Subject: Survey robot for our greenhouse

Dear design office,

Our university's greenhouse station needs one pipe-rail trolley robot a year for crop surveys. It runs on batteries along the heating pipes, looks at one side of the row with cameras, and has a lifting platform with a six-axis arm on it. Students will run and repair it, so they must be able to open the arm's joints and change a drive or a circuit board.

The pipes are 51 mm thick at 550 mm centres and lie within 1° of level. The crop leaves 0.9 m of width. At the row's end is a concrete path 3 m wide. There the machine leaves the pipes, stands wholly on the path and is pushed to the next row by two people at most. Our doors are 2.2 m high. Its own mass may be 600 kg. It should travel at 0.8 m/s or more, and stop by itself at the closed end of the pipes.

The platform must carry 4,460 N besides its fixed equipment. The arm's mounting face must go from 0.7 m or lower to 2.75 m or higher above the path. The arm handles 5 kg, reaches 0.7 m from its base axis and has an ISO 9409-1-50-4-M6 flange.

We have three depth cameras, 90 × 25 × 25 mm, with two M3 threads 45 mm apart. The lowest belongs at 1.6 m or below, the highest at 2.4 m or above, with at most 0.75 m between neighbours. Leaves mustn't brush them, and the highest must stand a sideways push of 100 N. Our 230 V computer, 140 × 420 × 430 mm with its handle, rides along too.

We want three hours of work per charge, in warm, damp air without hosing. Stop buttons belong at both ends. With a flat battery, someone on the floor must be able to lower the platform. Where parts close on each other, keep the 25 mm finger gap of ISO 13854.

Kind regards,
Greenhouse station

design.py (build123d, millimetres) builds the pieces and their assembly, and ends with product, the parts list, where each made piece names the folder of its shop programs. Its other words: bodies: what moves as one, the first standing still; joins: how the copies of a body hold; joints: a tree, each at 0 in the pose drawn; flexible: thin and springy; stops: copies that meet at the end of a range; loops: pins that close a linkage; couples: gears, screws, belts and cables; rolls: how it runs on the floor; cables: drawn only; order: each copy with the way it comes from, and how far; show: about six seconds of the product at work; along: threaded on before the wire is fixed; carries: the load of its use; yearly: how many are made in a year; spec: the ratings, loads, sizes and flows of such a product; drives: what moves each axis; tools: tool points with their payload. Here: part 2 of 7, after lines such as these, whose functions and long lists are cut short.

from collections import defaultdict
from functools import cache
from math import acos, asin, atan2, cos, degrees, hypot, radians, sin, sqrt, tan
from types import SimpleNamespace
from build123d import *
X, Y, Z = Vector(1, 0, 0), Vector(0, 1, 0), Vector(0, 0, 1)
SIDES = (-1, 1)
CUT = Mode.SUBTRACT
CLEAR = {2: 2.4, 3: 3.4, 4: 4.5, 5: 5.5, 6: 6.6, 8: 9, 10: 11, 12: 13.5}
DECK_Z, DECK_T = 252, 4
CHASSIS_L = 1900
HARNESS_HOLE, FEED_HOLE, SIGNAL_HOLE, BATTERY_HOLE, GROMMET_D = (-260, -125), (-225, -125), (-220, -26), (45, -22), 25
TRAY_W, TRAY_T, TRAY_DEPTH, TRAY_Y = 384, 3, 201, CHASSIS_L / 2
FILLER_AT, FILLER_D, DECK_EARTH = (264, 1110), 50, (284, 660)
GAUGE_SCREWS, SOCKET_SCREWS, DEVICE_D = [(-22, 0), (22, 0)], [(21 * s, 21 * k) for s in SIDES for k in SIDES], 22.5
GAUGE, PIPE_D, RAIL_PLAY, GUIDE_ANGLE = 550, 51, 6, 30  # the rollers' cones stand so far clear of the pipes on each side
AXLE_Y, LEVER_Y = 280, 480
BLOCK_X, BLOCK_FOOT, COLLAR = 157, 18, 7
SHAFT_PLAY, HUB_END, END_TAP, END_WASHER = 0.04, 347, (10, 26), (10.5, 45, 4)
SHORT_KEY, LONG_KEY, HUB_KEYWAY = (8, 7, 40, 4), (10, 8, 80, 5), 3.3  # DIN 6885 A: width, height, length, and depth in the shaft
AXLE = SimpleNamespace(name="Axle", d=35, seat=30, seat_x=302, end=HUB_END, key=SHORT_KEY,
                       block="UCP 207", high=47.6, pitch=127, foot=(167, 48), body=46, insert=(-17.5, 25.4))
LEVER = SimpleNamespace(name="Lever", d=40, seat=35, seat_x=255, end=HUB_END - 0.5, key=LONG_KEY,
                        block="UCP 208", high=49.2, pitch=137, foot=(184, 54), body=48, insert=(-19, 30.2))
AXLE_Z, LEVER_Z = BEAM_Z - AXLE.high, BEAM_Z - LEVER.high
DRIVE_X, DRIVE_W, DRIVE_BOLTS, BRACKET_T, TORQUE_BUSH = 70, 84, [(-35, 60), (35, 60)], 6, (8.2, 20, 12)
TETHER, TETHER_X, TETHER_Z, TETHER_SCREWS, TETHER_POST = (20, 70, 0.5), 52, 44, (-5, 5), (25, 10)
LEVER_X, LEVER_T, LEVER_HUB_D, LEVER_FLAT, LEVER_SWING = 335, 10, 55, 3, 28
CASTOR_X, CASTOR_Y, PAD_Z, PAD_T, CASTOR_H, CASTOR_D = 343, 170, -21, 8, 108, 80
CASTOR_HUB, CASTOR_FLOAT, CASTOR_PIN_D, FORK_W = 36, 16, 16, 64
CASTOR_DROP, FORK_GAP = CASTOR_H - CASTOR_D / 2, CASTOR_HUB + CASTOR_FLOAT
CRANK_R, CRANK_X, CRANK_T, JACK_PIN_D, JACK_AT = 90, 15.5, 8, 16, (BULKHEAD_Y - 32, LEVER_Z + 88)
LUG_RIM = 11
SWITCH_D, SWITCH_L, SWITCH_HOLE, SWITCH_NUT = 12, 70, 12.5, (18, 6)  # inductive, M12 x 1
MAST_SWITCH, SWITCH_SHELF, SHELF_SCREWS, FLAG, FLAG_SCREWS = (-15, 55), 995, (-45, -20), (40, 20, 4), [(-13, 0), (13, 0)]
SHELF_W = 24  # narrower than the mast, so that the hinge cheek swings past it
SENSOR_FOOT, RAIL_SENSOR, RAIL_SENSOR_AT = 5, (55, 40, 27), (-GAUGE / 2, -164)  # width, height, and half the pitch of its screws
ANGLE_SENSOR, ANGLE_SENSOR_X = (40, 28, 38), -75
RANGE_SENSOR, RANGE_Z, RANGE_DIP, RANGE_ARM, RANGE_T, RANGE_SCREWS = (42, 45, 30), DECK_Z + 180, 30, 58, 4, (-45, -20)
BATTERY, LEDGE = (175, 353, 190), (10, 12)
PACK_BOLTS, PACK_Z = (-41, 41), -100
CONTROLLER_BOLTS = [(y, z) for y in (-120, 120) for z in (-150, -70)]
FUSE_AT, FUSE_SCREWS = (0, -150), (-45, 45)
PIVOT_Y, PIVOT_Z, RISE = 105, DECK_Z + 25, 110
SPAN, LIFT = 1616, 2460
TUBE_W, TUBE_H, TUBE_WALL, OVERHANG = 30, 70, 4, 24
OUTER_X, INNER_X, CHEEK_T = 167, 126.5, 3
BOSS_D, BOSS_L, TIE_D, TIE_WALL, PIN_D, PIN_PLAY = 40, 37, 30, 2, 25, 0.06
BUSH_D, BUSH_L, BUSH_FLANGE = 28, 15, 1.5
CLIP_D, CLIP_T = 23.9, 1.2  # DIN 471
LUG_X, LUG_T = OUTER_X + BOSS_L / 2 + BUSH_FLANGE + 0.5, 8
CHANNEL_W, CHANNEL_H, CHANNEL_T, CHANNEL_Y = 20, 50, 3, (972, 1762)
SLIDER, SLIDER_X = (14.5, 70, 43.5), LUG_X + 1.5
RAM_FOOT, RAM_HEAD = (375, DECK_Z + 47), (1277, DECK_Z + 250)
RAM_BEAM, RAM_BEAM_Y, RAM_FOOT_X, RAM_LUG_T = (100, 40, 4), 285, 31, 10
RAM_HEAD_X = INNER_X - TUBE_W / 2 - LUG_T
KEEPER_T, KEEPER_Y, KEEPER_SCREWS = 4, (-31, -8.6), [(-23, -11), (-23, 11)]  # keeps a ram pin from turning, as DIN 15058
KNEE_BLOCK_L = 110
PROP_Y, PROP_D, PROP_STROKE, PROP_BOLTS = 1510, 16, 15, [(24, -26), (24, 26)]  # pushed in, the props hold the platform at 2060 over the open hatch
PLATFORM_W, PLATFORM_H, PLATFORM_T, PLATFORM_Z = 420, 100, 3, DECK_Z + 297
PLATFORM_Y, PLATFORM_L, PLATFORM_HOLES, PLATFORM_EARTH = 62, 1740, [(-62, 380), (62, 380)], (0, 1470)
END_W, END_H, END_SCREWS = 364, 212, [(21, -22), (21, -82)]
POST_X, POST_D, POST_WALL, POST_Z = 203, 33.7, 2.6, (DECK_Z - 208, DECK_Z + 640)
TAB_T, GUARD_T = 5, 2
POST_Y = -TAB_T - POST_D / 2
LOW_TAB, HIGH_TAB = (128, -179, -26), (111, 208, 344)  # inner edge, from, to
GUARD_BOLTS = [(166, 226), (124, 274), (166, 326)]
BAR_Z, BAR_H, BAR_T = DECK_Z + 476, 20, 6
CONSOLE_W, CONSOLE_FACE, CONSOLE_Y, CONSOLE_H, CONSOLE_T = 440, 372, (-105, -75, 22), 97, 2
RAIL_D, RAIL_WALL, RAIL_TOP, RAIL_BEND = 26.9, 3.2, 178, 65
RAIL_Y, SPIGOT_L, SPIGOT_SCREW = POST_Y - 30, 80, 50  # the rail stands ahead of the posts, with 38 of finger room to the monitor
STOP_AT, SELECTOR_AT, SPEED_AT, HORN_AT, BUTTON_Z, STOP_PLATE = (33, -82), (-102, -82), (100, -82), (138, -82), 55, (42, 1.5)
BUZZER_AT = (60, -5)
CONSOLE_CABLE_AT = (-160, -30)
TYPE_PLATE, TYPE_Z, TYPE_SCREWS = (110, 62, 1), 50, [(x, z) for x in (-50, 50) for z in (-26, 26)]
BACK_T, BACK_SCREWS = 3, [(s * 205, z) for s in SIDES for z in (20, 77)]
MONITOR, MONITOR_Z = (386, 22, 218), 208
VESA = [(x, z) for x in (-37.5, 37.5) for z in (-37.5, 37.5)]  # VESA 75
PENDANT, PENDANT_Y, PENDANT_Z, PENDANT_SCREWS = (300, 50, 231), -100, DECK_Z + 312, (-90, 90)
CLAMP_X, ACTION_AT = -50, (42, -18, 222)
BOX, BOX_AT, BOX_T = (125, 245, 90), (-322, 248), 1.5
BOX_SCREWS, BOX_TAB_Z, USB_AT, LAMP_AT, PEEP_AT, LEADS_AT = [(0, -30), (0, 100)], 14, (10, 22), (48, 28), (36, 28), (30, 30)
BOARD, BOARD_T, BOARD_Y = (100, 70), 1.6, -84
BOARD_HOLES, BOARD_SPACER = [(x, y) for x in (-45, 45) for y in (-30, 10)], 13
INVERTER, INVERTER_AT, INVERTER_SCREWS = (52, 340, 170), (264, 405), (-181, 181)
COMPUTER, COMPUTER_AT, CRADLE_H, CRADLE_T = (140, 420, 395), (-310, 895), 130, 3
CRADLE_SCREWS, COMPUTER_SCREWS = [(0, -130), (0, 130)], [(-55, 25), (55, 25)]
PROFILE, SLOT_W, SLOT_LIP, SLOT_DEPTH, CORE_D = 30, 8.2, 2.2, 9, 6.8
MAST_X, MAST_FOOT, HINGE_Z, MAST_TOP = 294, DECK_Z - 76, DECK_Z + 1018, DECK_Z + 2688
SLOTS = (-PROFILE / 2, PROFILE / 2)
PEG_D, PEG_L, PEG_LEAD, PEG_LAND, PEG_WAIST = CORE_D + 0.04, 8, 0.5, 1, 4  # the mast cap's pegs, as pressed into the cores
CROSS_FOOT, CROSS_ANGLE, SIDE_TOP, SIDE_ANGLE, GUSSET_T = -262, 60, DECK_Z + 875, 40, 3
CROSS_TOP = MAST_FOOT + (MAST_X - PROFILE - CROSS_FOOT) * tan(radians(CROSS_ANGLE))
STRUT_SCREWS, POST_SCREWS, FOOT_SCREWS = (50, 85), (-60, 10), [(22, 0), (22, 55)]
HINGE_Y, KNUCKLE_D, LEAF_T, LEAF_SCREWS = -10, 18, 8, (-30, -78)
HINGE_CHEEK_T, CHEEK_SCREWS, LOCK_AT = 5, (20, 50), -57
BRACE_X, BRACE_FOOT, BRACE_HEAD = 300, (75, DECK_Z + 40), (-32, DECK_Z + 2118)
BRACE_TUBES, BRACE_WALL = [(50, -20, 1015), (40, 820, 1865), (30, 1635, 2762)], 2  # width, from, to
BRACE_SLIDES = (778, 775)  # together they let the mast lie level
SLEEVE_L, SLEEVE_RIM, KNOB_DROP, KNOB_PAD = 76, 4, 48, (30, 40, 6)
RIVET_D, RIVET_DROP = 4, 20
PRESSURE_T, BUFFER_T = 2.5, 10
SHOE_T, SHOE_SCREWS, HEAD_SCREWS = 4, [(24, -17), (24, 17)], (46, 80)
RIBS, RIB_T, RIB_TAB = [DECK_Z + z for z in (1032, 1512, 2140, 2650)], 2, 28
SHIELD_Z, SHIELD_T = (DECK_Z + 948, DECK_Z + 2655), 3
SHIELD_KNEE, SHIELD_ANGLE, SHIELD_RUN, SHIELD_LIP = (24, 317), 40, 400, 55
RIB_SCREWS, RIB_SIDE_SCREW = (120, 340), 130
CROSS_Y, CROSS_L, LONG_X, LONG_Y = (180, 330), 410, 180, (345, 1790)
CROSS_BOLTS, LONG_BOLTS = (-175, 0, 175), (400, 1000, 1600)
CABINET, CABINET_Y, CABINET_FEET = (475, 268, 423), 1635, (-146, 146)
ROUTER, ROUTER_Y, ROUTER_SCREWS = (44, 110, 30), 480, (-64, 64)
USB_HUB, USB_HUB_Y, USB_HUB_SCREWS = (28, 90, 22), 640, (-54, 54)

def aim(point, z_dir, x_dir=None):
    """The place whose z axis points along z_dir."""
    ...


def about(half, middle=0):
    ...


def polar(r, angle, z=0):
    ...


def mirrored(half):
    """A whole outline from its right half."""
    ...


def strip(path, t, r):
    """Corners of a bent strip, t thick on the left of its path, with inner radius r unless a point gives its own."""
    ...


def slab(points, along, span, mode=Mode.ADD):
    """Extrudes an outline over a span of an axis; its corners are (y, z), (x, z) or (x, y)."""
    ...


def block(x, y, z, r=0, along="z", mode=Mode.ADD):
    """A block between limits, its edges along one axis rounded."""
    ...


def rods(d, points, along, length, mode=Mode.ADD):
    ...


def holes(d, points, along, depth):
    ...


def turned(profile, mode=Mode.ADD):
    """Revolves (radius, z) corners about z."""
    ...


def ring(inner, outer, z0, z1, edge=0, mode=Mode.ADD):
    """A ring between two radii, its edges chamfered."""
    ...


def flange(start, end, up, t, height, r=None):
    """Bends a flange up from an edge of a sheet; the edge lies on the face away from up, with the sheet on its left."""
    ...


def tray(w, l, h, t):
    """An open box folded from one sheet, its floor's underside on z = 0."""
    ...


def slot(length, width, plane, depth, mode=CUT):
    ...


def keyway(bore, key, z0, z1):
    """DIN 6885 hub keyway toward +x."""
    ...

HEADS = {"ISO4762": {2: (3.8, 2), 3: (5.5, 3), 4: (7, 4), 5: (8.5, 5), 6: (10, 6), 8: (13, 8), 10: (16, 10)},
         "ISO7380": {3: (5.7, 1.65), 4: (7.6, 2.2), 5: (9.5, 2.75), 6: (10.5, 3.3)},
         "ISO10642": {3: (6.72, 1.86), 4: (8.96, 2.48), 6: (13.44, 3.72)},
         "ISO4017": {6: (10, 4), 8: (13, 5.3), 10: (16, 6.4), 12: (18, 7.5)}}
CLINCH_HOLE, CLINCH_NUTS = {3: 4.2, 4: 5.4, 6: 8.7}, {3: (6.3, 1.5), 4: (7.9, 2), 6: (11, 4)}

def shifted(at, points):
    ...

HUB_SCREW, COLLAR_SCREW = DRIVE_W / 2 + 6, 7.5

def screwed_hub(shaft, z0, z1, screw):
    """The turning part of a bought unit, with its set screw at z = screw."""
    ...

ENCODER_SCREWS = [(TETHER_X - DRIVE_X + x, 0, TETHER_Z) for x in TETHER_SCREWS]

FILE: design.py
@cache
def make_wheel_encoder():
    middle = TETHER_X - DRIVE_X
    with BuildPart() as encoder:
        rods(80, [(middle - 20, 0, 0)], X, 40)
        block(about(12, middle), about(8), (30, TETHER_Z), 2)
        holes(AXLE.d + 2 * COLLAR, [(middle - 20, 0, 0)], X, 40)
        holes(4, ENCODER_SCREWS, -Z, 10)
    return encoder.part


@cache
def make_encoder_hub():
    with BuildPart() as hub:
        screwed_hub(AXLE, TETHER_X - DRIVE_X - 20, COLLAR_SCREW + 6, COLLAR_SCREW)
    return hub.part


@cache
def make_lever_hub(bore=LEVER.seat):
    """The flat opposite its keyway clocks the arm, which stops at the flat's end."""
    r, mouth = LEVER_HUB_D / 2, LEVER.seat / 2 + 0.5
    end = [(r, 0.5), (r - 0.5, 0), (mouth, 0), (bore / 2, mouth - bore / 2)]
    with BuildPart() as hub:
        turned([(x, LEVER.seat_x + z) for x, z in end] + [(x, HUB_END - z) for x, z in reversed(end)])
        keyway(LEVER.seat, LEVER.key, LEVER.seat_x, HUB_END)
        block((-r, LEVER_FLAT - r), about(r), (LEVER_X - LEVER_T / 2, HUB_END), mode=CUT)
    return hub.part


@cache
def make_lever_arm():
    """As it lies with its wheel down."""
    sole, tip, r = PAD_Z + PAD_T, CASTOR_Y + 48, LEVER_HUB_D / 2 + 0.15
    with BuildPart() as arm:
        slab([(-42, -42, 36), (34, -42, 36), (76, sole, 40), (tip, sole), (tip, sole + 16, 6), (-42, 56, 36)], "x", about(LEVER_T / 2))
        with BuildSketch(Plane.YZ):
            Circle(r)
            with Locations((0, -r)):
                Rectangle(2 * r, 2 * LEVER_FLAT, mode=CUT)
        extrude(amount=LEVER_T / 2, both=True, mode=CUT)
    return arm.part


@cache
def make_castor_pad():
    with BuildPart() as pad:
        block(about(38), about(50), (0, PAD_T), 6)
    return pad.part


@cache
def make_castor_wheel():
    bore, hub, r = CASTOR_PIN_D / 2 + 0.04, CASTOR_HUB / 2, CASTOR_D / 2
    half = [(r, 16, 4), (32, 16), (30, 12), (18, 12), (16, hub), (bore + 0.5, hub), (bore, hub - 0.5)]
    with BuildPart() as wheel:
        turned(half + [(p[0], -p[1], *p[2:]) for p in reversed(half)])
    return wheel.part


@cache
def make_lever_crank():
    """The shaft's middle key clocks both cranks for welding, half the swing off the arms."""
    width, top = LONG_KEY[0] + 0.2, LEVER.d / 2 + HUB_KEYWAY
    with BuildPart() as crank:
        slab(mirrored([(36, -33, 30), (18, CRANK_R + 19, 16)]), "x", about(CRANK_T / 2))
        with BuildSketch(Plane.YZ):
            Circle(LEVER.d / 2 + 0.15)
            Rectangle(width, top, rotation=LEVER_SWING / 2, align=(Align.CENTER, Align.MIN))
        extrude(amount=CRANK_T / 2, both=True, mode=CUT)
        holes(JACK_PIN_D + 0.2, [(-CRANK_T / 2, 0, CRANK_R)], X, CRANK_T)
    return crank.part


@cache
def make_pin_lug(d, reach, foot):
    """A plate whose foot is welded on at z = reach from its pin."""
    nose = d / 2 + LUG_RIM
    with BuildPart() as lug:
        slab(mirrored([(foot / 2, reach), (nose, -nose, nose - 2)]), "x", about(LUG_T / 2))
        holes(d + 0.2, [(-LUG_T / 2, 0, 0)], X, LUG_T)
    return lug.part


@cache
def make_pin(d, grip, half, groove=CLIP_D, clip=CLIP_T):
    """A pivot pin along z, with DIN 471 grooves outside a grip each side of its middle."""
    r, start = (d - PIN_PLAY) / 2, grip + 0.2
    end = [(r, start), (groove / 2, start), (groove / 2, start + clip + 0.1), (r, start + clip + 0.1), (r, half - 1), (r - 1, half), (0, half)]
    with BuildPart() as pin:
        turned(end + [(x, -z) for x, z in reversed(end)])
    return pin.part


def keeper_slot(grip):
    return grip, grip + KEEPER_T + 0.2


@cache
def make_kept_pin(grip):
    """A ram pin along z, with a slot toward +x for the keeper, outside a grip each side of its middle."""
    r, start, end = (PIN_D - PIN_PLAY) / 2, -grip - 1, keeper_slot(grip)[1] + 4
    with BuildPart() as pin:
        turned([(0, start), (r - 1, start), (r, start + 1), (r, end - 1), (r - 1, end), (0, end)])
        block((-KEEPER_Y[1] - 0.1, r), about(r), keeper_slot(grip), mode=CUT)
    return pin.part


@cache
def make_pin_keeper():
    """Lies on a lug's face, which is x = 0; the pin is the origin."""
    with BuildPart() as keeper:
        block((0, KEEPER_T), KEEPER_Y, about(20), 2, "x")
        holes(CLEAR[6], [(0, y, z) for y, z in KEEPER_SCREWS], X, KEEPER_T)
    return keeper.part


def cylinder_barrel(outside, rod, pin, eye, eye_w, length, closed):
    """Along z from the pin of its foot, which lies along x."""
    rods(2 * pin, [(-eye_w / 2, 0, 0)], X, eye_w)
    turned([(0, 0), (pin / 2, 0), (pin * 0.8, 1.3 * pin), (outside / 2, 1.3 * pin), (outside / 2, length - 20), (outside / 2 + 2, length - 20), (outside / 2 + 2, length, 2), (0, length)])
    rods(18, [(0, 0, 1.3 * pin + 22), (0, 0, length - 36)], X, outside / 2 + 10)
    holes(rod + 0.1, [(0, 0, closed)], Z, length)
    holes(eye, [(-eye_w, 0, 0)], X, 2 * eye_w)


def cylinder_rod(rod, pin, eye, eye_w, length):
    """Along -z from the pin of its eye."""
    rods(2 * pin, [(-eye_w / 2, 0, 0)], X, eye_w)
    rods(rod, [(0, 0, 0)], -Z, length)
    holes(eye, [(-eye_w, 0, 0)], X, 2 * eye_w)


def crank_pin(angle):
    """Where the lever's crank pin lies (y, z), turned so far from upright toward its cylinder."""
    return LEVER_Y + CRANK_R * sin(radians(angle)), LEVER_Z + CRANK_R * cos(radians(angle))


JACK_GRIP, FORK_GRIP = CRANK_X + CRANK_T, FORK_GAP / 2 + LUG_T
JACK_L, JACK_SHORT = (hypot(JACK_AT[0] - y, JACK_AT[1] - z) for y, z in map(crank_pin, about(LEVER_SWING / 2)))


@cache
def make_jack_barrel():
    with BuildPart() as barrel:
        cylinder_barrel(50, 20, JACK_PIN_D, JACK_PIN_D + 0.1, 2 * CRANK_X - 1, JACK_SHORT - 30, 40)
    return barrel.part


@cache
def make_jack_rod():
    with BuildPart() as rod:
        cylinder_rod(20, JACK_PIN_D, JACK_PIN_D + 0.1, 2 * CRANK_X - 1, JACK_SHORT - 40)
    return rod.part


# ---------------------------------------------------------------- Supply


@cache
def make_battery():
    w, l, h = BATTERY
    with BuildPart() as battery:
        block(about(w / 2), about(l / 2), (0, LEDGE[1]), 3)
        block(about(w / 2), about(l / 2 - LEDGE[0]), (0, h - 22), 6)
        block((-w / 2, w / 2 - 55), about(l / 2 - LEDGE[0]), (0, h), 6)
        rods(18, [(w / 2 - 28, s * (l / 2 - 40), h - 22) for s in SIDES], Z, 18)
    return battery.part


@cache
def make_power_pack():
    """Motor, valve block and 3.5 litre tank in a row along y; it is bolted on at x = 0. The hand pump's socket and the lowering knob face outward."""
    with BuildPart() as pack:
        block((0, 140), about(55), about(62), 8, "y")
        rods(114, [(72, -55, 0)], -Y, 115)
        block((4, 186), (55, 198), (-80, 62), 20, "y")
        rods(34, [(140, y, 20) for y in (-36, 0, 36)], X, 42)
        rods(28, [(140, y, -28) for y in (-25, 25)], X, 32)
        holes(16, [(172, -25, -28)], -X, 28)
        block((45, 100), (-130, -85), (50, 78), 4)
        block((13, 43), about(35), (60, 82), 3)
        rods(30, [(FILLER_AT[0] - TRAY_W / 2, FILLER_AT[1] - TRAY_Y, 60)], Z, 22)
        holes(10, [(0, y, 0) for y in PACK_BOLTS], X, 18)
    return pack.part


@cache
def make_trolley_controller():
    with BuildPart() as box:
        block((-120, 0), about(140), (-170, -55), 8, "x")
        block((-126, -112), about(143), (-173, -52), 10, "x")
        holes(6, [(0, y, z) for y, z in CONTROLLER_BOLTS], -X, 12)
    return box.part


@cache
def make_main_fuse():
    with BuildPart() as fuse:
        block(about(55), about(17), (0, 6), 5)
        block(about(36), about(17), (6, 30), 3)
        holes(CLEAR[5], [(x, 0) for x in FUSE_SCREWS], Z, 6)
    return fuse.part


@cache
def make_tilt_switch():
    with BuildPart() as switch:
        block(about(55), about(25), (0, 6), 8)
        block(about(36), about(25), (6, 30), 5)
        holes(CLEAR[5], [(x, 0) for x in FUSE_SCREWS], Z, 6)
    return switch.part


@cache
def make_sensor(width, high, screws):
    """A potted case on a foot, with a screw each side along x."""
    with BuildPart() as sensor:
        block(about(screws + 7), about(width / 2), (0, SENSOR_FOOT), 5)
        block(about(screws - 7), about(width / 2), (SENSOR_FOOT, high), 3)
        holes(CLEAR[5], [(x, 0) for x in about(screws)], Z, SENSOR_FOOT)
    return sensor.part


@cache
def make_range_sensor():
    """It looks along z through two lenses."""
    with BuildPart() as sensor:
        add(make_sensor(*RANGE_SENSOR))
        holes(16, [(x, 0, RANGE_SENSOR[1]) for x in about(10)], -Z, 2)
    return sensor.part


@cache
def make_proximity_switch():
    """It looks along z from its face, which is z = 0."""
    with BuildPart() as switch:
        turned([(0, 0), (SWITCH_D / 2 - 0.5, 0), (SWITCH_D / 2, -0.5), (SWITCH_D / 2, -SWITCH_L), (0, -SWITCH_L)])
    return switch.part


# ---------------------------------------------------------------- Scissor lift and platform


@cache
def make_scissor_arm(mitre=0):
    span = about(SPAN / 2 + OVERHANG)
    with BuildPart() as arm:
        block(about(TUBE_W / 2), span, about(TUBE_H / 2), TUBE_WALL + 1, "y")
        block(about(TUBE_W / 2 - TUBE_WALL), span, about(TUBE_H / 2 - TUBE_WALL), 1, "y", CUT)
        holes(BOSS_D, [(-TUBE_W / 2, 0, 0)], X, TUBE_W)
        if mitre:
            split(bisect_by=Plane((0, span[0], TUBE_H / 2), z_dir=Y.rotate(Axis.X, mitre)), keep=Keep.TOP)
    return arm.part


@cache
def make_pivot_cheek():
    """A saddle that joins a boss, at the origin, to the side of an arm's end."""
    with BuildPart() as cheek:
        slab([(-OVERHANG, 0), (-OVERHANG, -22, 6), (44, -78, 6), (110, -78, 6), (110, -32, 6), (30, 0, 4)], "x", about(CHEEK_T / 2))
        holes(BOSS_D, [(-CHEEK_T / 2, 0, 0)], X, CHEEK_T)
    return cheek.part


@cache
def make_pivot_boss(bore=BUSH_D):
    r, half, mouth = BOSS_D / 2 - 0.05, BOSS_L / 2, BUSH_D / 2 + 0.5
    end = [(r, half - 0.5), (r - 0.5, half), (mouth, half), (bore / 2, half - mouth + bore / 2)]
    with BuildPart() as boss:
        turned(end + [(x, -z) for x, z in reversed(end)])
    return boss.part


@cache
def make_knee_block(bore=BUSH_D):
    """The far knee pulls 20 kN off the end of each lower outer arm, so there the eye is closed, and is welded on along both sides.
    The arm runs along x under it"""
    sole, heel, half = TUBE_H / 2 - RISE / 2, OVERHANG - KNEE_BLOCK_L, BOSS_L / 2
    with BuildPart() as knee:
        slab([(OVERHANG, sole), (OVERHANG, -sole - 0.5, 14), (-20, -sole - 0.5, 20), (heel, sole + 12), (heel, sole)], "z", about(half))
        end = [(0, half), (BUSH_D / 2 + 0.5, half), (bore / 2, half - 0.5 - (BUSH_D - bore) / 2)]
        turned(end + [(x, -z) for x, z in reversed(end)], CUT)
    return knee.part


@cache
def make_cross_tube(half, bore=BUSH_D):
    with BuildPart() as tube:
        ring(BUSH_D / 2 - 1, BOSS_D / 2, -half, half)
        for s in SIDES:
            holes(bore, [(0, 0, s * half)], Z * -s, BUSH_L + 5)
    return tube.part


@cache
def make_tie_tube():
    with BuildPart() as tube:
        ring(TIE_D / 2 - TIE_WALL, TIE_D / 2, *about(OUTER_X - BOSS_L / 2))
    return tube.part


@cache
def make_pivot_bush():
    with BuildPart() as bush:
        ring(PIN_D / 2 + 0.02, BUSH_D / 2 + 0.02, -BUSH_L, 0)
        ring(PIN_D / 2 + 0.02, 17.5, 0, BUSH_FLANGE)
    return bush.part


@cache
def make_frame_end_plate():
    with BuildPart() as plate:
        block(about(INNER_X + TUBE_W / 2 + CHEEK_T), (-3, 0), about(TUBE_H / 2), 3, "y")
        for s in SIDES:
            slot(85, 6, Plane((s * 58, 0, -22), x_dir=X, z_dir=-Y), 3)
    return plate.part


@cache
def make_ram_beam():
    w, h, wall = RAM_BEAM
    span = about(OUTER_X + TUBE_W / 2)
    with BuildPart() as beam:
        block(span, about(w / 2), about(h / 2), wall + 1, "x")
        block(span, about(w / 2 - wall), about(h / 2 - wall), 1, "x", CUT)
        holes(5, [(ANGLE_SENSOR_X, y, h / 2) for y in about(ANGLE_SENSOR[2])], -Z, wall)
    return beam.part


@cache
def make_ram_foot_lug():
    """Hooks over the beam; its pin is the origin"""
    face, top = RAM_BEAM_Y + RAM_BEAM[0] / 2 - RAM_FOOT[0], PIVOT_Z + RAM_BEAM[1] / 2 - RAM_FOOT[1]
    with BuildPart() as lug:
        slab([(face, top), (face, top - 35), (30, -30, 26), (30, 30, 26), (face - 85, top + 14, 5), (face - 85, top)], "x", about(RAM_LUG_T / 2))
        holes(PIN_D, [(-RAM_LUG_T / 2, 0, 0)], X, RAM_LUG_T)
        holes(6, [(-RAM_LUG_T / 2, y, z) for y, z in KEEPER_SCREWS], X, RAM_LUG_T)
    return lug.part


@cache
def make_ram_head_lug():
    """Also doubles the arm where it is bent most; its pin is the origin"""
    middle = PIVOT_Z + 1.5 * RISE - RAM_HEAD[1]
    low, high = about(TUBE_H / 2 - 7, middle)
    with BuildPart() as lug:
        slab([(-300, middle - 10, 4), (-180, low, 40), (180, low, 40), (300, middle - 10, 4), (300, middle + 10, 4), (150, high, 40),
              (20, 32, 30), (-20, 32, 30), (-150, high, 40), (-300, middle + 10, 4)], "x", about(LUG_T / 2))
        holes(PIN_D, [(-LUG_T / 2, 0, 0)], X, LUG_T)
        holes(6, [(-LUG_T / 2, y, z) for y, z in KEEPER_SCREWS], X, LUG_T)
    return lug.part


ARM_L = hypot(SPAN, RISE)
LIFT_ANGLE = degrees(asin((RISE + LIFT / 2) / ARM_L) - asin(RISE / ARM_L))


def ram_length(angle):
    """Between the lift cylinder's pins, with the arms turned so far from level."""
    knee = Vector(0, PIVOT_Y + SPAN, PIVOT_Z + RISE)
    return ((Vector(0, *RAM_HEAD) - knee).rotate(Axis.X, -2 * angle) + knee - Vector(0, *RAM_FOOT)).length


RAM_L, RAM_STROKE = ram_length(0), ram_length(LIFT_ANGLE) - ram_length(0)


def eye_face(lug):
    """Where an eye of the lift cylinder ends, inside its lug and its bush's flange."""
    return lug - 0.5 - BUSH_FLANGE


@cache
def make_ram_barrel():
    with BuildPart() as barrel:
        cylinder_barrel(73, 40, PIN_D, BUSH_D, 2 * eye_face(RAM_FOOT_X), RAM_L - 55, 60)
    return barrel.part


@cache
def make_ram_rod():
    with BuildPart() as rod:
        cylinder_rod(40, PIN_D, BUSH_D, 2 * eye_face(RAM_HEAD_X), RAM_L - 60)
    return rod.part


@cache
def make_slide_channel(on_deck=False):
    """Its back is x = 0, and it opens toward -x. On the deck it has holes for a prop and the lift's switch, whichever way round it lies"""
    span, middle = about((CHANNEL_Y[1] - CHANNEL_Y[0]) / 2), sum(CHANNEL_Y) / 2
    with BuildPart() as channel:
        block((-CHANNEL_W, 0), span, about(CHANNEL_H / 2))
        block((-CHANNEL_W, -CHANNEL_T), span, about(CHANNEL_H / 2 - CHANNEL_T), mode=CUT)
        if on_deck:
            holes(PROP_D + 0.5, [(0, y, 0) for y in about(PROP_Y - middle)], -X, CHANNEL_T)
            holes(SWITCH_HOLE, [(0, y, 0) for y in about(PIVOT_Y + SPAN - middle)], -X, CHANNEL_T)
    return channel.part


PROP_CASE, PROP_COLLAR, PROP_FOOT = (2, 46), (29, 33), 6


@cache
def make_prop_case():
    """Stands on the deck outside a channel, whose back is x = 0; z = 0 is its bolt"""
    sole = DECK_Z - PIVOT_Z
    with BuildPart() as case:
        block(PROP_CASE, about(15), (sole, 15), 5, "x")
        block(about(16, PROP_BOLTS[0][0]), about(36), (sole, sole + PROP_FOOT), 5)
        holes(PROP_D + 0.1, [(0, 0, 0)], X, PROP_CASE[1])
        holes(22, [(PROP_COLLAR[1], 0, 0)], -X, PROP_COLLAR[1] - PROP_COLLAR[0] + PROP_STROKE)
        holes(CLEAR[6], [(x, y, sole) for x, y in PROP_BOLTS], Z, PROP_FOOT)
    return case.part


@cache
def make_prop_bolt():
    """Drawn pulled out, along z; pushed in, it stands across the slider's way"""
    r, tip, knob, (low, high) = PROP_D / 2, 0.5 - CHANNEL_T, PROP_CASE[1] + PROP_STROKE, PROP_COLLAR
    with BuildPart() as bolt:
        turned([(0, tip), (r - 1, tip), (r, tip + 1), (r, low), (10.5, low), (10.5, high), (r, high), (r, knob), (11, knob), (11, knob + 8), (16, knob + 12), (16, knob + 20, 4), (0, knob + 20)])
    return bolt.part


@cache
def make_slider():
    """Notched at both ends to bear on a prop"""
    t, l, h = SLIDER
    with BuildPart() as slider:
        block(about(l / 2), about(h / 2), (0, t), 5)
        holes(PIN_D, [(0, 0, 0)], Z, t)
        holes(PROP_D + 0.5, [(x, 0) for x in about(l / 2)], Z, t)
    return slider.part


TOP_PIVOT_Z = PIVOT_Z + 2 * RISE
FRAME_BOLTS = [(x, y) for y in CROSS_Y for x in CROSS_BOLTS] + [(s * LONG_X, y) for s in SIDES for y in LONG_BOLTS]


@cache
def make_platform():
    """z = 0 is its top, and y = 0 its near end."""
    w, t = PLATFORM_W / 2, PLATFORM_T
    with BuildPart() as platform:
        slab(strip([(w, -PLATFORM_H), (w, 0), (-w, 0), (-w, -PLATFORM_H)], t, t), "y", (0, PLATFORM_L))
        holes(CLEAR[6], [(x, y - PLATFORM_Y) for x, y in FRAME_BOLTS], -Z, t)
        holes(GROMMET_D, shifted((0, -PLATFORM_Y), PLATFORM_HOLES), -Z, t)
        holes(CLEAR[6], [(-w, end, z) for y, z in END_SCREWS for end in (y, PLATFORM_L - y)], X, 2 * w)
        holes(36, [(-w, PIVOT_Y - PLATFORM_Y, TOP_PIVOT_Z - PLATFORM_Z)], X, 2 * w)
    return platform.part


@cache
def make_end_plate():
    """Closes the platform, and hangs down over the scissor's end; z = 0 is the platform's top."""
    t = PLATFORM_T
    w, guard, tab = PLATFORM_W / 2 - 3 * t, END_W / 2, (-PLATFORM_H + 6, -10)
    with BuildPart() as plate:
        slab(mirrored([(w - 4, -t), (w - 4, tab[1]), (w, tab[1]), (w, tab[0]), (w - 4, tab[0]), (w - 4, -PLATFORM_H), (guard, -PLATFORM_H),
                       (guard, 22 - END_H, 5), (guard - 26, -END_H, 5)]), "y", (0, t))
        flange((w, 0, tab[1]), (w, 0, tab[0]), Y, t, 30)
        flange((-w, 0, tab[0]), (-w, 0, tab[1]), Y, t, 30)
        holes(CLINCH_HOLE[6], [(-PLATFORM_W / 2, y, z) for y, z in END_SCREWS], X, PLATFORM_W)
    return plate.part


# ---------------------------------------------------------------- Console


@cache
def make_console_post():
    with BuildPart() as post:
        ring(POST_D / 2 - POST_WALL, POST_D / 2, *POST_Z)
        holes(CLEAR[5], [(0, 0, POST_Z[1] - SPIGOT_SCREW)], Y, POST_D)
    return post.part


@cache
def make_post_tab(inner, low, high, bolts, d):
    with BuildPart() as tab:
        block((inner, POST_X + 10), about(TAB_T / 2), (low, high), 3, "y")
        holes(CLEAR[d], [(x, -TAB_T / 2, z) for x, z in bolts], Y, TAB_T)
    return tab.part


@cache
def make_guard_plate():
    with BuildPart() as guard:
        block(about(180), (0, GUARD_T), (HIGH_TAB[1] + 4, HIGH_TAB[2]), 4, "y")
        holes(CLEAR[6], [(s * x, 0, z) for s in SIDES for x, z in GUARD_BOLTS], Y, GUARD_T)
    return guard.part


@cache
def make_pendant_bar():
    with BuildPart() as bar:
        block(about(POST_X - POST_D / 2), about(BAR_T / 2), about(BAR_H / 2))
        holes(CLEAR[5], [(x, -BAR_T / 2, 0) for x in PENDANT_SCREWS], Y, BAR_T)
    return bar.part


CONSOLE_PLAN = [(CONSOLE_FACE / 2, CONSOLE_Y[0]), (CONSOLE_W / 2, CONSOLE_Y[1]), (CONSOLE_W / 2, CONSOLE_Y[2])]


def console_button(side):
    """The middle of a bevelled corner, and the way it faces."""
    (x0, y0), (x1, y1) = CONSOLE_PLAN[:2]
    return Vector(side * (x0 + x1) / 2, (y0 + y1) / 2, BUTTON_Z), Vector(side * (y1 - y0), x0 - x1, 0).normalized()


@cache
def make_console_shell():
    right = CONSOLE_PLAN + [(CONSOLE_W / 2 - 24, CONSOLE_Y[2])]
    with BuildPart() as shell:
        slab(strip([(-x, y) for x, y in reversed(right)] + right, CONSOLE_T, CONSOLE_T), "z", (CONSOLE_T, CONSOLE_H - CONSOLE_T))
        for s in SIDES:
            at, way = console_button(s)
            holes(12.2, [at], -way, CONSOLE_T)
        holes(CLINCH_HOLE[3], [(x, CONSOLE_Y[0], TYPE_Z + z) for x, z in TYPE_SCREWS], Y, CONSOLE_T)
        holes(CLINCH_HOLE[4], [(x, CONSOLE_Y[2], z) for x, z in BACK_SCREWS], -Y, CONSOLE_T)
    return shell.part


def console_plate():
    slab(mirrored([(x, y, 2 * CONSOLE_T) for x, y in CONSOLE_PLAN]), "z", (0, CONSOLE_T))


@cache
def make_console_floor():
    with BuildPart() as floor:
        console_plate()
        holes(RAIL_D + 0.3, [(s * POST_X, POST_Y) for s in SIDES], Z, CONSOLE_T)
        holes(RAIL_D - 2 * RAIL_WALL, [(s * POST_X, RAIL_Y) for s in SIDES], Z, CONSOLE_T)  # the rail is welded through these, and drains
        holes(16.5, [CONSOLE_CABLE_AT], Z, CONSOLE_T)
        holes(DEVICE_D, [BUZZER_AT], Z, CONSOLE_T)
    return floor.part


@cache
def make_console_top():
    with BuildPart() as top:
        console_plate()
        holes(RAIL_D + 0.3, [(s * POST_X, RAIL_Y) for s in SIDES], Z, CONSOLE_T)
        holes(DEVICE_D, [STOP_AT, SELECTOR_AT, SPEED_AT, HORN_AT], Z, CONSOLE_T)
    return top.part


@cache
def make_console_back():
    """Closes the console, and rises to carry the monitor"""
    with BuildPart() as back:
        slab(mirrored([(CONSOLE_W / 2 - 4, 0, 3), (CONSOLE_W / 2 - 4, CONSOLE_H, 3), (80, CONSOLE_H, 10), (55, MONITOR_Z + 52, 10)]), "y", (0, BACK_T))
        holes(CLEAR[4], [(x, 0, z) for x, z in BACK_SCREWS + shifted((0, MONITOR_Z), VESA)], Y, BACK_T)
    return back.part


@cache
def make_grab_rail():
    """Its legs pass through the console's top and stand on its floor."""
    with BuildPart() as rail:
        with BuildLine(Plane.XZ) as path:
            FilletPolyline((-POST_X, CONSOLE_T), (-POST_X, RAIL_TOP), (POST_X, RAIL_TOP), (POST_X, CONSOLE_T), radius=RAIL_BEND)
        with BuildSketch(Plane((-POST_X, 0, CONSOLE_T))):
            Circle(RAIL_D / 2)
            Circle(RAIL_D / 2 - RAIL_WALL, mode=CUT)
        sweep(path=path.line)
    return rail.part


SPIGOT_Z = (-SPIGOT_L, CONSOLE_H - CONSOLE_T)


@cache
def make_console_spigot():
    """From the console's top, through its floor and into a post"""
    with BuildPart() as spigot:
        ring(RAIL_D / 2 - RAIL_WALL, RAIL_D / 2, *SPIGOT_Z)
        holes(5, [(0, -RAIL_D, -SPIGOT_SCREW)], Y, 2 * RAIL_D)
    return spigot.part


@cache
def make_type_plate():
    w, h, t = TYPE_PLATE
    with BuildPart() as plate:
        block(about(w / 2), (-t, 0), about(h / 2), 2, "y")
        holes(CLEAR[3], [(x, 0, z) for x, z in TYPE_SCREWS], -Y, t)
    return plate.part


@cache
def make_side_button():
    with BuildPart() as button:
        turned([(0, -10), (6, -10), (6, 0), (14, 0), (14, 4, 1), (10, 4), (10, 7, 2), (0, 7)])
    return button.part


def inlay(x, z, y, r=1):
    """A face panel of a bought unit, 2 mm thick behind y."""
    with BuildPart() as panel:
        block(x, (y, y + 2), z, r, "y")
    return panel.part


@cache
def make_monitor_screen():
    return inlay(about(MONITOR[0] / 2 - 6), (32 - MONITOR[2] / 2, MONITOR[2] / 2 - 9), -MONITOR[1])

@cache
def make_monitor_chin():
    return inlay(about(MONITOR[0] / 2 - 6), (2 - MONITOR[2] / 2, 31 - MONITOR[2] / 2), -MONITOR[1])


@cache
def make_monitor():
    w, t, h = MONITOR
    with BuildPart() as monitor:
        block(about(w / 2), (-t, 0), about(h / 2), 6, "y")
        add([make_monitor_screen(), make_monitor_chin()], mode=CUT)
        holes(4, [(x, 0, z) for x, z in VESA], -Y, 9)
    return monitor.part


@cache
def make_notice_sheet():
    with BuildPart() as sheet:
        block((-103, 168), (-MONITOR[1] - 0.5, -MONITOR[1]), (-98, 97))
    return sheet.part


@cache
def make_pendant_screen():
    return inlay(about(131), (25, 183), 0)


@cache
def make_pendant_bumper():
    """The pendant's right lower corner; its face is y = 0."""
    w, t, _ = PENDANT
    with BuildPart() as bumper:
        slab([(w / 2 - 15, -2), (w / 2 + 2, -2, 6), (w / 2 + 2, 74, 2), (w / 2 - 9, 74, 2), (w / 2 - 15, 62)], "y", (-2, t + 2))
    return bumper.part


PENDANT_STOP, PENDANT_POWER = (-28, 0, 207), (20, 0, 212)
BUMPER_PLACES = [Location(), Pos(0, PENDANT[1], 0) * Rot(0, 0, 180)]


@cache
def make_pendant():
    w, t, h = PENDANT
    bar = POST_Y - BAR_T / 2 - PENDANT_Y
    with BuildPart() as pendant:
        slab(mirrored([(w / 2, 0, 8), (w / 2, h - 20, 16), (w / 2 - 62, h, 60)]), "y", (0, t))
        fillet(pendant.edges().group_by(Axis.Y)[0], 5)
        rods(18, [(x, t, BAR_Z - PENDANT_Z) for x in PENDANT_SCREWS], Y, bar - t)
        holes(5, [(x, bar, BAR_Z - PENDANT_Z) for x in PENDANT_SCREWS], -Y, 12)
        rods(14, [(0, t / 2, 0)], -Z, 25)
        add([make_pendant_screen(), *[at * make_pendant_bumper() for at in BUMPER_PLACES]], mode=CUT)
    return pendant.part


@cache
def make_round_button(d, z0, z1):
    with BuildPart() as button:
        turned([(0, z0), (d / 2, z0), (d / 2, z1, 0.4 * (z1 - z0)), (0, z1)])
    return button.part


@cache
def make_camera_stalk():
    """Spring jaws on the grab rail, which runs along x, and a neck of ball joints."""
    balls = [(0, 0, 50), (5, -2, 74), (15, -6, 97), (29, -10, 118), (38, -14, 141), (ACTION_AT[0], ACTION_AT[1], 165)]
    with BuildPart() as stalk:
        slab([(-20, 36, 6), (14, 36, 6), (20, 8, 5), (19, -14), (-14, -14), (-15, -62, 4), (-26, -76, 4), (-38, -70, 4), (-32, 0, 20)], "x", about(19))
        holes(RAIL_D, [(-19, 0, 0)], X, 38)
        block(about(19), about(RAIL_D / 2), (-20, 0), mode=CUT)
        with Locations(*balls):
            Sphere(15)
        foot = Vector(*ACTION_AT[:2], 172)
        rods(30, [foot], Z, 8)
        block(about(8, foot.X), about(8, foot.Y), (178, ACTION_AT[2] - 25), 2)
        rods(9, [foot + Z * 15], X, 30)
        rods(16, [foot + Vector(28, 0, 15)], X, 16)
    return stalk.part


@cache
def make_action_camera():
    with BuildPart() as camera:
        block(about(33), about(15), about(25), 7, "y")
        block(about(27), (-15, -14), about(19), 2, "y", CUT)
        block((-31, -1), (15, 23), (-7, 23), 5, "y")
    return camera.part


@cache
def make_phone_holder():
    """Clamps round the grab rail's leg, which runs along z."""
    with BuildPart() as holder:
        ring(RAIL_D / 2, RAIL_D / 2 + 3, 0, 20)
        with Locations(Pos(-8, -32, 6) * Rot(0, -28, 0)):
            Box(52, 34, 22)
            with Locations((-36, -14, -2)):
                Box(26, 40, 56)
        fillet(holder.edges().filter_by(Axis.Y).filter_by(lambda e: e.length > 39), 7)
        block(about(7), (-20, -15), (2, 16))
        block(about(RAIL_D / 2), (0, RAIL_D), (0, 20), mode=CUT)
        block((-20, 30), (-70, 0), (-40, -0.01), mode=CUT)
    return holder.part


# ---------------------------------------------------------------- Equipment on the deck


@cache
def make_interface_base():
    w, l = BOX[0] / 2 - BOX_T, BOX[1] / 2 - 4
    with BuildPart() as base:
        slab(strip([(-w, 22), (-w, 0), (w, 0), (w, 22)], 2, 2), "y", about(l))
        holes(CLEAR[4], BOX_SCREWS, Z, 2)
        holes(CLINCH_HOLE[3], [(-w, y, BOX_TAB_Z) for _, y in BOX_SCREWS], X, 2 * w)
        holes(CLINCH_HOLE[3], shifted((0, BOARD_Y), BOARD_HOLES), Z, 2)
    return base.part


@cache
def make_interface_lid():
    """Drawn on its back; z = 0 is its top."""
    w, l, h = BOX
    with BuildPart() as lid:
        tray(w, l, h, BOX_T)
        holes(CLEAR[3], [(-w / 2, y, h - BOX_TAB_Z) for _, y in BOX_SCREWS], X, w)
        holes(18, [(-USB_AT[0], -l / 2, h - USB_AT[1])], Y, BOX_T)
        holes(8.2, [(-LAMP_AT[0], -l / 2, h - LAMP_AT[1])], Y, BOX_T)
        holes(3, [(-PEEP_AT[0], -l / 2, h - PEEP_AT[1])], Y, BOX_T)
        holes(16, [(-LEADS_AT[0], l / 2, h - LEADS_AT[1])], -Y, BOX_T)
    return lid.part


@cache
def make_interface_board():
    with BuildPart() as board:
        block(about(BOARD[0] / 2), about(BOARD[1] / 2), (0, BOARD_T), 3)
        holes(3.2, BOARD_HOLES, Z, BOARD_T)
    return board.part


@cache
def make_pilot_lamp():
    with BuildPart() as lamp:
        turned([(0, -10), (4, -10), (4, 0), (5, 0), (5, 4, 3), (0, 4)])
    return lamp.part


@cache
def make_inverter():
    w, l, h = INVERTER
    with BuildPart() as inverter:
        block(about(w / 2), about(l / 2), (0, h), 4, "y")
        block(about(w / 2 - 6), about(l / 2 + 20), (0, 3), 4)
        for k in range(7):
            block((w / 2 - 2, w / 2), about(l / 2 - 12), about(3, 19 + 22 * k), mode=CUT)
        holes(CLEAR[5], [(0, y) for y in INVERTER_SCREWS], Z, 3)
    return inverter.part


@cache
def make_computer_cradle():
    l = COMPUTER[1] / 2 + CRADLE_T
    with BuildPart() as cradle:
        slab(strip([(-l, CRADLE_H), (-l, 0), (l, 0), (l, CRADLE_H)], CRADLE_T, CRADLE_T), "x", about(COMPUTER[0] / 2 + 2))
        holes(CLEAR[6], CRADLE_SCREWS, Z, CRADLE_T)
        holes(CLEAR[5], [(x, -l, z) for x, z in COMPUTER_SCREWS], Y, 2 * l)
    return cradle.part


@cache
def make_computer():
    w, l, h = COMPUTER
    with BuildPart() as computer:
        block(about(w / 2 - 1), about(l / 2), (13, 11 + h), 4, "y")
        for y in ((-l / 2, 35 - l / 2), (37 - l / 2, l / 2)):  # front bezel and case, with a seam between them
            block(about(w / 2), y, (12, 12 + h), 5, "y")
        rods(24, [(x, y, CRADLE_T) for x in about(w / 2 - 22) for y in about(l / 2 - 40)], Z, 12)
        block(about(w / 2 - 18), (80, 170), (9 + h, 12 + h), 4, mode=CUT)
        block(about(w / 2 - 22), (-l / 2, 3 - l / 2), (h - 45, h - 10), mode=CUT)
        for k in range(6):
            block(about(w / 2 - 22), (-l / 2, 3 - l / 2), about(4, 170 + 22 * k), mode=CUT)
        slab(strip([(55, 10 + h), (35, 38 + h), (-35, 38 + h), (-55, 10 + h)], 3, 12), "y", (-110, -85))
        for s in SIDES:
            holes(5, [(x, s * l / 2, z) for x, z in COMPUTER_SCREWS], Y * -s, 10)
    return computer.part


@cache
def make_cabinet():
    """The arm's controller, its door toward -y."""
    w, l, h = CABINET
    with BuildPart() as cabinet:
        block(about(w / 2), (22 - l / 2, l / 2), (0, h), 4, "y")
        block(about(w / 2 - 4), (18 - l / 2, 22 - l / 2), (4, h - 4))
        block(about(w / 2), (-l / 2, 18 - l / 2), (0, h), 4, "y")
        rods(24, [(s * 108, -l / 2, h - 105) for s in SIDES], -Y, 10)
        rods(30, [(50 - w / 2, -l / 2, h / 2)], -Y, 6)
        block(about(74), (-l / 2 - 0.8, -l / 2), (h - 162, h - 97), 3, "y")  # rating plate
        for s in SIDES:
            block(about(14, s * LONG_X), about(l / 2 + 21), (0, 3), 3)
        holes(CLEAR[6], [(s * LONG_X, y) for s in SIDES for y in CABINET_FEET], Z, 3)
    return cabinet.part


@cache
def make_cabinet_handle():
    with BuildPart() as handle:
        slab(strip([(68, 0), (68, 48), (-68, 48), (-68, 0)], 12, 8), "y", about(9))
    return handle.part


@cache
def make_router():
    w, l, h = ROUTER
    with BuildPart() as router:
        block(about(w / 2), about(l / 2), (0, h), 12)
        block(about(10), about(l / 2 + 18), (0, 3), 6)
        holes(CLEAR[6], [(0, y) for y in ROUTER_SCREWS], Z, 3)
    return router.part


@cache
def make_usb_hub():
    w, l, h = USB_HUB
    with BuildPart() as hub:
        block(about(w / 2), about(l / 2), (0, h), 3)
        block(about(10), about(l / 2 + 18), (0, 3), 6)
        holes(CLEAR[6], [(0, y) for y in USB_HUB_SCREWS], Z, 3)
    return hub.part


# ---------------------------------------------------------------- Mast


def profile_section(cells):
    """Outline, core centres and hollow of a slot profile one or two cells wide."""
    w, h = cells * PROFILE / 2, PROFILE / 2
    centres = [0] if cells == 1 else list(SLOTS)
    half = [(-SLOT_W / 2, 0), (-SLOT_W / 2, SLOT_LIP), (-8.25, SLOT_LIP), (-8.25, 4.5), (-4, SLOT_DEPTH)]
    points = []
    for turn, length, depth, places in ((0, w, h, centres), (90, h, w, [0]), (180, w, h, centres), (270, h, w, [0])):
        side = [(-length, -depth, 2)] + [(at + u, v - depth, 0) for at in places for u, v in mirrored(half)]
        points += [(*(round(c, 3) for c in tuple(Vector(u, v).rotate(Axis.Z, turn))[:2]), r) for u, v, r in side]
    hollow = mirrored([(4.5, -12.8), (4.5, -9.5), (9, -4.5), (9, 4.5), (4.5, 9.5), (4.5, 12.8)]) if cells == 2 else None
    return points, centres, hollow


@cache
def make_profile(cells, length, start=0, end=0):
    """Along z from 0; start and end are mitres that rise toward +x."""
    points, centres, hollow = profile_section(cells)
    span = (-2 * PROFILE, length + 2 * PROFILE)
    with BuildPart() as profile:
        slab(points, "z", span)
        holes(CORE_D, [(x, 0, span[0]) for x in centres], Z, span[1] - span[0])
        if hollow:
            slab(hollow, "z", span, CUT)
        split(bisect_by=Plane((0, 0, 0), z_dir=Z.rotate(Axis.Y, -start)), keep=Keep.TOP)
        split(bisect_by=Plane((0, 0, length), z_dir=Z.rotate(Axis.Y, -end)), keep=Keep.BOTTOM)
    return profile.part


CROSS_STRUT_L = (CROSS_TOP - MAST_FOOT) / sin(radians(CROSS_ANGLE))
SIDE_STRUT_L = (SIDE_TOP - DECK_Z) / sin(radians(SIDE_ANGLE))


def strut_points(angle, way):
    """Screws along a strut from its end, which is the origin."""
    return [tuple(polar(way * s, angle))[:2] for s in STRUT_SCREWS]


TOP_GUSSET_SCREWS = [(PROFILE / 2, z) for z in POST_SCREWS]
FOOT_GUSSET_SCREWS = [(x, -PROFILE / 2) for x in (-22, 60)]


@cache
def make_top_gusset(angle):
    """Joins a strut, which ends at the origin, to the post on its right."""
    tip, across = polar(-STRUT_SCREWS[1] - 16, angle), polar(14, angle + 90)
    with BuildPart() as gusset:
        slab([(28, POST_SCREWS[0] - 16, 4), (28, POST_SCREWS[1] + 18, 4), (2, POST_SCREWS[1] + 18, 4),
              (*tuple(tip + across)[:2], 4), (*tuple(tip - across)[:2], 4)], "z", (0, GUSSET_T))
        holes(CLEAR[6], TOP_GUSSET_SCREWS + strut_points(angle, -1), Z, GUSSET_T)
    return gusset.part


@cache
def make_foot_gusset():
    tip, across = polar(STRUT_SCREWS[1] + 16, CROSS_ANGLE), polar(14, CROSS_ANGLE + 90)
    with BuildPart() as gusset:
        slab([(-42, -29, 4), (76, -29, 4), (*tuple(tip - across)[:2], 4), (*tuple(tip + across)[:2], 4)], "z", (0, GUSSET_T))
        holes(CLEAR[6], FOOT_GUSSET_SCREWS + strut_points(CROSS_ANGLE, 1), Z, GUSSET_T)
    return gusset.part


@cache
def make_strut_shoe():
    """Holds the side strut, which ends at the origin, down on the deck."""
    t, y = GUSSET_T, (-15, 88)
    with BuildPart() as shoe:
        slab([(y[0], 2 * t), (y[1], 2 * t), (y[1], 76, 6), (52, 76, 6), (y[0], 20, 4)], "x", (0, t))
        flange((0, y[0], 2 * t), (0, y[1], 2 * t), X, t, 34)
        holes(CLEAR[6], [(0, *p) for p in strut_points(SIDE_ANGLE, 1)], X, t)
        holes(CLEAR[6], FOOT_SCREWS, Z, t)
    return shoe.part


@cache
def make_hinge_leaf():
    """z = 0 is the height of the hinge pin."""
    r, foot = KNUCKLE_D / 2, LEAF_SCREWS[1] - 15
    with BuildPart() as leaf:
        slab([(0, foot), (0, -20), (HINGE_Y + r, r, r - 0.5), (HINGE_Y - r, r, r - 0.5), (HINGE_Y - r, 1 - r, r - 1), (-LEAF_T, -14, r), (-LEAF_T, foot)], "x", about(PROFILE - 0.2))
        holes(8.1, [(-PROFILE, HINGE_Y, 0)], X, 2 * PROFILE)
        with Locations(*[aim((x, -LEAF_T, z), -Y) for x in SLOTS for z in LEAF_SCREWS]):
            CounterSinkHole(CLEAR[6] / 2, HEADS["ISO10642"][6][0] / 2, LEAF_T, 90)
    return leaf.part


@cache
def make_hinge_cheek():
    """Its tail swings onto the locking knob's stud."""
    t, stud = HINGE_CHEEK_T, Vector(0, PROFILE / 2 - HINGE_Y, LOCK_AT)
    with BuildPart() as cheek:
        slab([(0, LOCK_AT - 24, 4), (PROFILE, LOCK_AT - 24, 4), (PROFILE, CHEEK_SCREWS[1] + 13, 4), (0, CHEEK_SCREWS[1] + 13, 4), (0, 26, 10),
              (HINGE_Y - 12, 9, 11), (HINGE_Y - 12, -9, 11), (0, -26, 10)], "x", about(t / 2))
        with BuildSketch(Plane.YZ.offset(-t / 2)):
            with BuildLine():
                swing = CenterArc((HINGE_Y, 0), stud.length, degrees(atan2(stud.Z, stud.Y)), -30)
            SlotArc(swing, 7)
        extrude(amount=t, dir=X, mode=CUT)
        holes(8.1, [(-t / 2, HINGE_Y, 0)], X, t)
        holes(CLEAR[6], [(-t / 2, PROFILE / 2, z) for z in CHEEK_SCREWS], X, t)
    return cheek.part


@cache
def make_mast_cap():
    """A round peg locates it; the other is a diamond that bears only across the profile, so the cores' spacing may stray"""
    r = PEG_D / 2
    relief = [(PEG_LAND / 2, r), (PEG_WAIST / 2, 0), (PEG_LAND / 2, -r), (PEG_D, -r), (PEG_D, r)]
    with BuildPart() as cap:
        block(about(PROFILE), about(PROFILE / 2), (0, 4), 2)
        rods(PEG_D, [(x, 0, 0) for x in SLOTS], -Z, PEG_L)
        chamfer(cap.edges().group_by(Axis.Z)[0], PEG_LEAD)
        for s in SIDES:
            slab([(SLOTS[1] + s * u, v) for u, v in relief], "z", (-PEG_L, 0), CUT)
    return cap.part


@cache
def make_brace_head():
    """A fork on the mast's near face; z = 0 is the height of its pin."""
    t, ear = GUSSET_T, about(22)
    w = PROFILE - 2 * t
    with BuildPart() as fork:
        slab(mirrored([(w, ear[0]), (w, ear[1]), (w - 3, ear[1]), (w - 3, ear[1] + 5), (PROFILE, ear[1] + 5), (PROFILE, HEAD_SCREWS[1] + 12, 3)]), "y", (-t, 0))
        flange((w, 0, ear[0]), (w, 0, ear[1]), -Y, t, 14 - BRACE_HEAD[0])
        flange((-w, 0, ear[1]), (-w, 0, ear[0]), -Y, t, 14 - BRACE_HEAD[0])
        holes(8.2, [(-PROFILE, BRACE_HEAD[0], 0)], X, 2 * PROFILE)
        holes(CLEAR[6], [(x, 0, z) for x in SLOTS for z in HEAD_SCREWS], -Y, t)
    return fork.part


@cache
def make_brace_spacer(length):
    with BuildPart() as spacer:
        ring(4.1, 10, 0, length, 0.5)
    return spacer.part


@cache
def make_brace_shoe():
    t, pin = SHOE_T, BRACE_FOOT[1] - DECK_Z
    with BuildPart() as shoe:
        slab(mirrored([(28, 2 * t), (28, 22), (16, pin + 18, 14)]), "x", (0, t))
        flange((0, -28, 2 * t), (0, 28, 2 * t), X, t, 35)
        holes(10.2, [(0, 0, pin)], X, t)
        holes(CLEAR[6], SHOE_SCREWS, Z, t)
    return shoe.part


BRACE_RUN = Vector(0, CHASSIS_L + BRACE_HEAD[0] - BRACE_FOOT[0], BRACE_HEAD[1] - BRACE_FOOT[1])


@cache
def make_brace_tube(stage):
    """Along z, measured from the foot's pin with the brace drawn out; its knob is on the -y side."""
    w, start, end = BRACE_TUBES[stage]
    with BuildPart() as tube:
        block(about(w / 2), about(w / 2), (start, end))
        block(about(w / 2 - BRACE_WALL), about(w / 2 - BRACE_WALL), (start, end), mode=CUT)
        if stage < 2:
            holes(8, [(0, -w / 2, end - KNOB_DROP)], Y, BRACE_WALL)
            holes(RIVET_D, [(-w / 2, 0, end - RIVET_DROP)], X, w)
        if stage != 1:
            holes(8.2 if stage else 10.2, [(-w / 2, 0, BRACE_RUN.length if stage else 0)], X, w)
    return tube.part


@cache
def make_mouth_sleeve(stage):
    """Bonded and riveted into the mouth of a brace tube, which is z = 0."""
    outer, inner = BRACE_TUBES[stage][0] / 2, BRACE_TUBES[stage + 1][0] / 2 + 0.3
    with BuildPart() as sleeve:
        block(about(outer - BRACE_WALL - 0.1), about(outer - BRACE_WALL - 0.1), (-SLEEVE_L, 0), 1)
        block(about(outer), about(outer), (0, SLEEVE_RIM), 1)
        block(about(inner), about(inner), (-SLEEVE_L, SLEEVE_RIM), mode=CUT)
        block(about(inner), (0, -outer), about(KNOB_PAD[stage] / 2 + 0.3, -KNOB_DROP), mode=CUT)
        holes(RIVET_D + 0.3, [(-outer, 0, -RIVET_DROP)], X, 2 * outer)
    return sleeve.part


@cache
def make_tail_sleeve(stage):
    """Bonded on the tail of the tube inside; it meets the mouth sleeve when the brace is drawn out"""
    (outer, _, mouth), (inner, tail, _) = BRACE_TUBES[stage:stage + 2]
    span = (0, mouth - SLEEVE_L - tail)
    with BuildPart() as sleeve:
        block(about(outer / 2 - BRACE_WALL - 0.3), about(outer / 2 - BRACE_WALL - 0.3), span, 1)
        block(about(inner / 2 + 0.1), about(inner / 2 + 0.1), span, mode=CUT)
    return sleeve.part


BUFFER_Z = BRACE_TUBES[2][1] - BRACE_SLIDES[1] - BUFFER_T


@cache
def make_brace_stop():
    """Bonded into the middle tube's tail. The inner tube lands on its buffer when the mast lies level"""
    w, tail, _ = BRACE_TUBES[1]
    with BuildPart() as stop:
        block(*[about(w / 2 - BRACE_WALL - 0.1)] * 2, (tail, BUFFER_Z), 1)
        holes(8, [(0, 0, tail)], Z, BUFFER_Z - tail)
    return stop.part


@cache
def make_brace_buffer():
    with BuildPart() as buffer:
        block(*[about(BRACE_TUBES[2][0] / 2 + 1)] * 2, (0, BUFFER_T), 1)
        holes(8, [(0, 0, 0)], Z, BUFFER_T)
    return buffer.part


@cache
def make_switch_bracket():
    """On the lower mast's far face, which is y = 0; z = 0 is the top of its shelf"""
    t, reach = GUSSET_T, MAST_SWITCH[1] - PROFILE
    with BuildPart() as bracket:
        slab(strip([(reach + 14, 0), (0, 0), (0, SHELF_SCREWS[0] - 12)], t, t), "x", about(SHELF_W / 2))
        holes(CLEAR[6], [(0, 0, z) for z in SHELF_SCREWS], Y, t)
        holes(SWITCH_HOLE, [(0, reach, 0)], -Z, t)
    return bracket.part


@cache
def make_mast_flag():
    """The mast switch's target, under the lowest rib, whose aluminium it would hardly sense"""
    length, w, t = FLAG
    with BuildPart() as flag:
        block(about(length / 2), about(w / 2), (-t, 0), 3)
        holes(4, FLAG_SCREWS, -Z, t)
    return flag.part


RANGE_X = GAUGE / 2 - MAST_X
RANGE_SEAT = Rot(-RANGE_DIP, 0, 0) * Pos(RANGE_X, RANGE_T, RANGE_ARM)


@cache
def make_range_bracket(foot=RANGE_SCREWS):
    """On the lower mast's far face, or with a longer foot on the front skirt, which is y = 0; above z = 0 it leans out, so that its sensor looks down"""
    w, _, screws = RANGE_SENSOR
    tip = polar(RANGE_ARM + screws + 10, 90 - RANGE_DIP)
    with BuildPart() as bracket:
        slab(strip([(tip.X, tip.Y), (0, 0), (0, foot[0] - 12)], RANGE_T, RANGE_T), "x", about(w / 2, RANGE_X))
        holes(CLEAR[6], [(SLOTS[0], 0, z) for z in foot], Y, RANGE_T)
        holes(5, [(RANGE_SEAT * Pos(0, 0, z)).position for z in about(screws)], -Y.rotate(Axis.X, -RANGE_DIP), RANGE_T)
    return bracket.part


@cache
def make_pressure_plate():
    """Lies in a sleeve's window, as wide as the tube inside, and leads the knob's force into that tube's corners"""
    with BuildPart() as plate:
        block(about(KNOB_PAD[0] / 2), about(KNOB_PAD[1] / 2), (0, PRESSURE_T), 1)
    return plate.part


@cache
def make_knob_pad():
    w, l, t = KNOB_PAD
    with BuildPart() as pad:
        block(about(w / 2), about(l / 2), (0, t), 4)
        holes(8, [(0, 0, 0)], Z, t)
    return pad.part


SHIELD_WAY = polar(1, 90 + SHIELD_ANGLE)
SHIELD_OUT = polar(1, SHIELD_ANGLE)
# Screws through the shield into a rib: where they enter its inner face, and the way that face looks out
SHIELD_FIXINGS = [(Vector(*SHIELD_KNEE) + SHIELD_WAY * s, SHIELD_OUT) for s in RIB_SCREWS] + [(Vector(SHIELD_KNEE[0], RIB_SIDE_SCREW), X)]
RIB_WAYS = [1, 1, 1, -1]
RIB_SCREW_Z = RIB_TAB / 2 + 3


@cache
def make_leaf_shield():
    nose = Vector(*SHIELD_KNEE) + SHIELD_WAY * SHIELD_RUN
    lip = nose + polar(SHIELD_LIP, 250)
    with BuildPart() as shield:
        slab(strip([(lip.X, lip.Y), (nose.X, nose.Y, 12), (*SHIELD_KNEE, 200), (SHIELD_KNEE[0], PROFILE + 15)], SHIELD_T, 0), "z", SHIELD_Z)
        for at, out in SHIELD_FIXINGS:
            holes(5, [at + Z * (z + way * RIB_SCREW_Z) for z, way in zip(RIBS, RIB_WAYS)], out, SHIELD_T)
    return shield.part


@cache
def make_shield_rib(way):
    """Its tabs stand up (1) or hang down (-1) from z = 0."""
    t, (side, _) = RIB_T, SHIELD_KNEE
    along = lambda s, inside: tuple(Vector(*SHIELD_KNEE) + SHIELD_WAY * s - SHIELD_OUT * inside)[:2]
    root, edge = PROFILE + 2 * t, side - 2 * t
    tabs = [((-PROFILE + 2, root), (side, root)), ((edge, RIB_SIDE_SCREW - 50), (edge, RIB_SIDE_SCREW + 50)), (along(95, 2 * t), along(360, 2 * t))]
    with BuildPart() as rib:
        with BuildSketch():
            with BuildLine():
                Polyline((-36, root + 6), (-PROFILE + 2, root + 6), *tabs[0], (side, root + 6), (edge - 3, root + 12), (edge - 3, tabs[1][0][1]), *tabs[1],
                         (edge - 3, tabs[1][1][1]), (edge - 3, 265), along(55, 7), along(95, 7), *tabs[2], along(360, 7), (-230, 555))
                ThreePointArc((-230, 555), (-112, 320), (-36, root + 6))
            make_face()
        extrude(amount=t, dir=Z * way)
        for tab in tabs:
            flange(*tab[::way], Z * way, t, RIB_TAB)
        holes(CLEAR[6], [(x, PROFILE, way * RIB_SCREW_Z) for x in SLOTS], Y, t)
        if way > 0:
            holes(CLEAR[4], shifted(MAST_SWITCH, FLAG_SCREWS), Z, t)  # the lowest rib carries the switch's flag
        for at, out in SHIELD_FIXINGS:
            holes(CLINCH_HOLE[4], [at + Z * way * RIB_SCREW_Z], -out, t)
    return rib.part
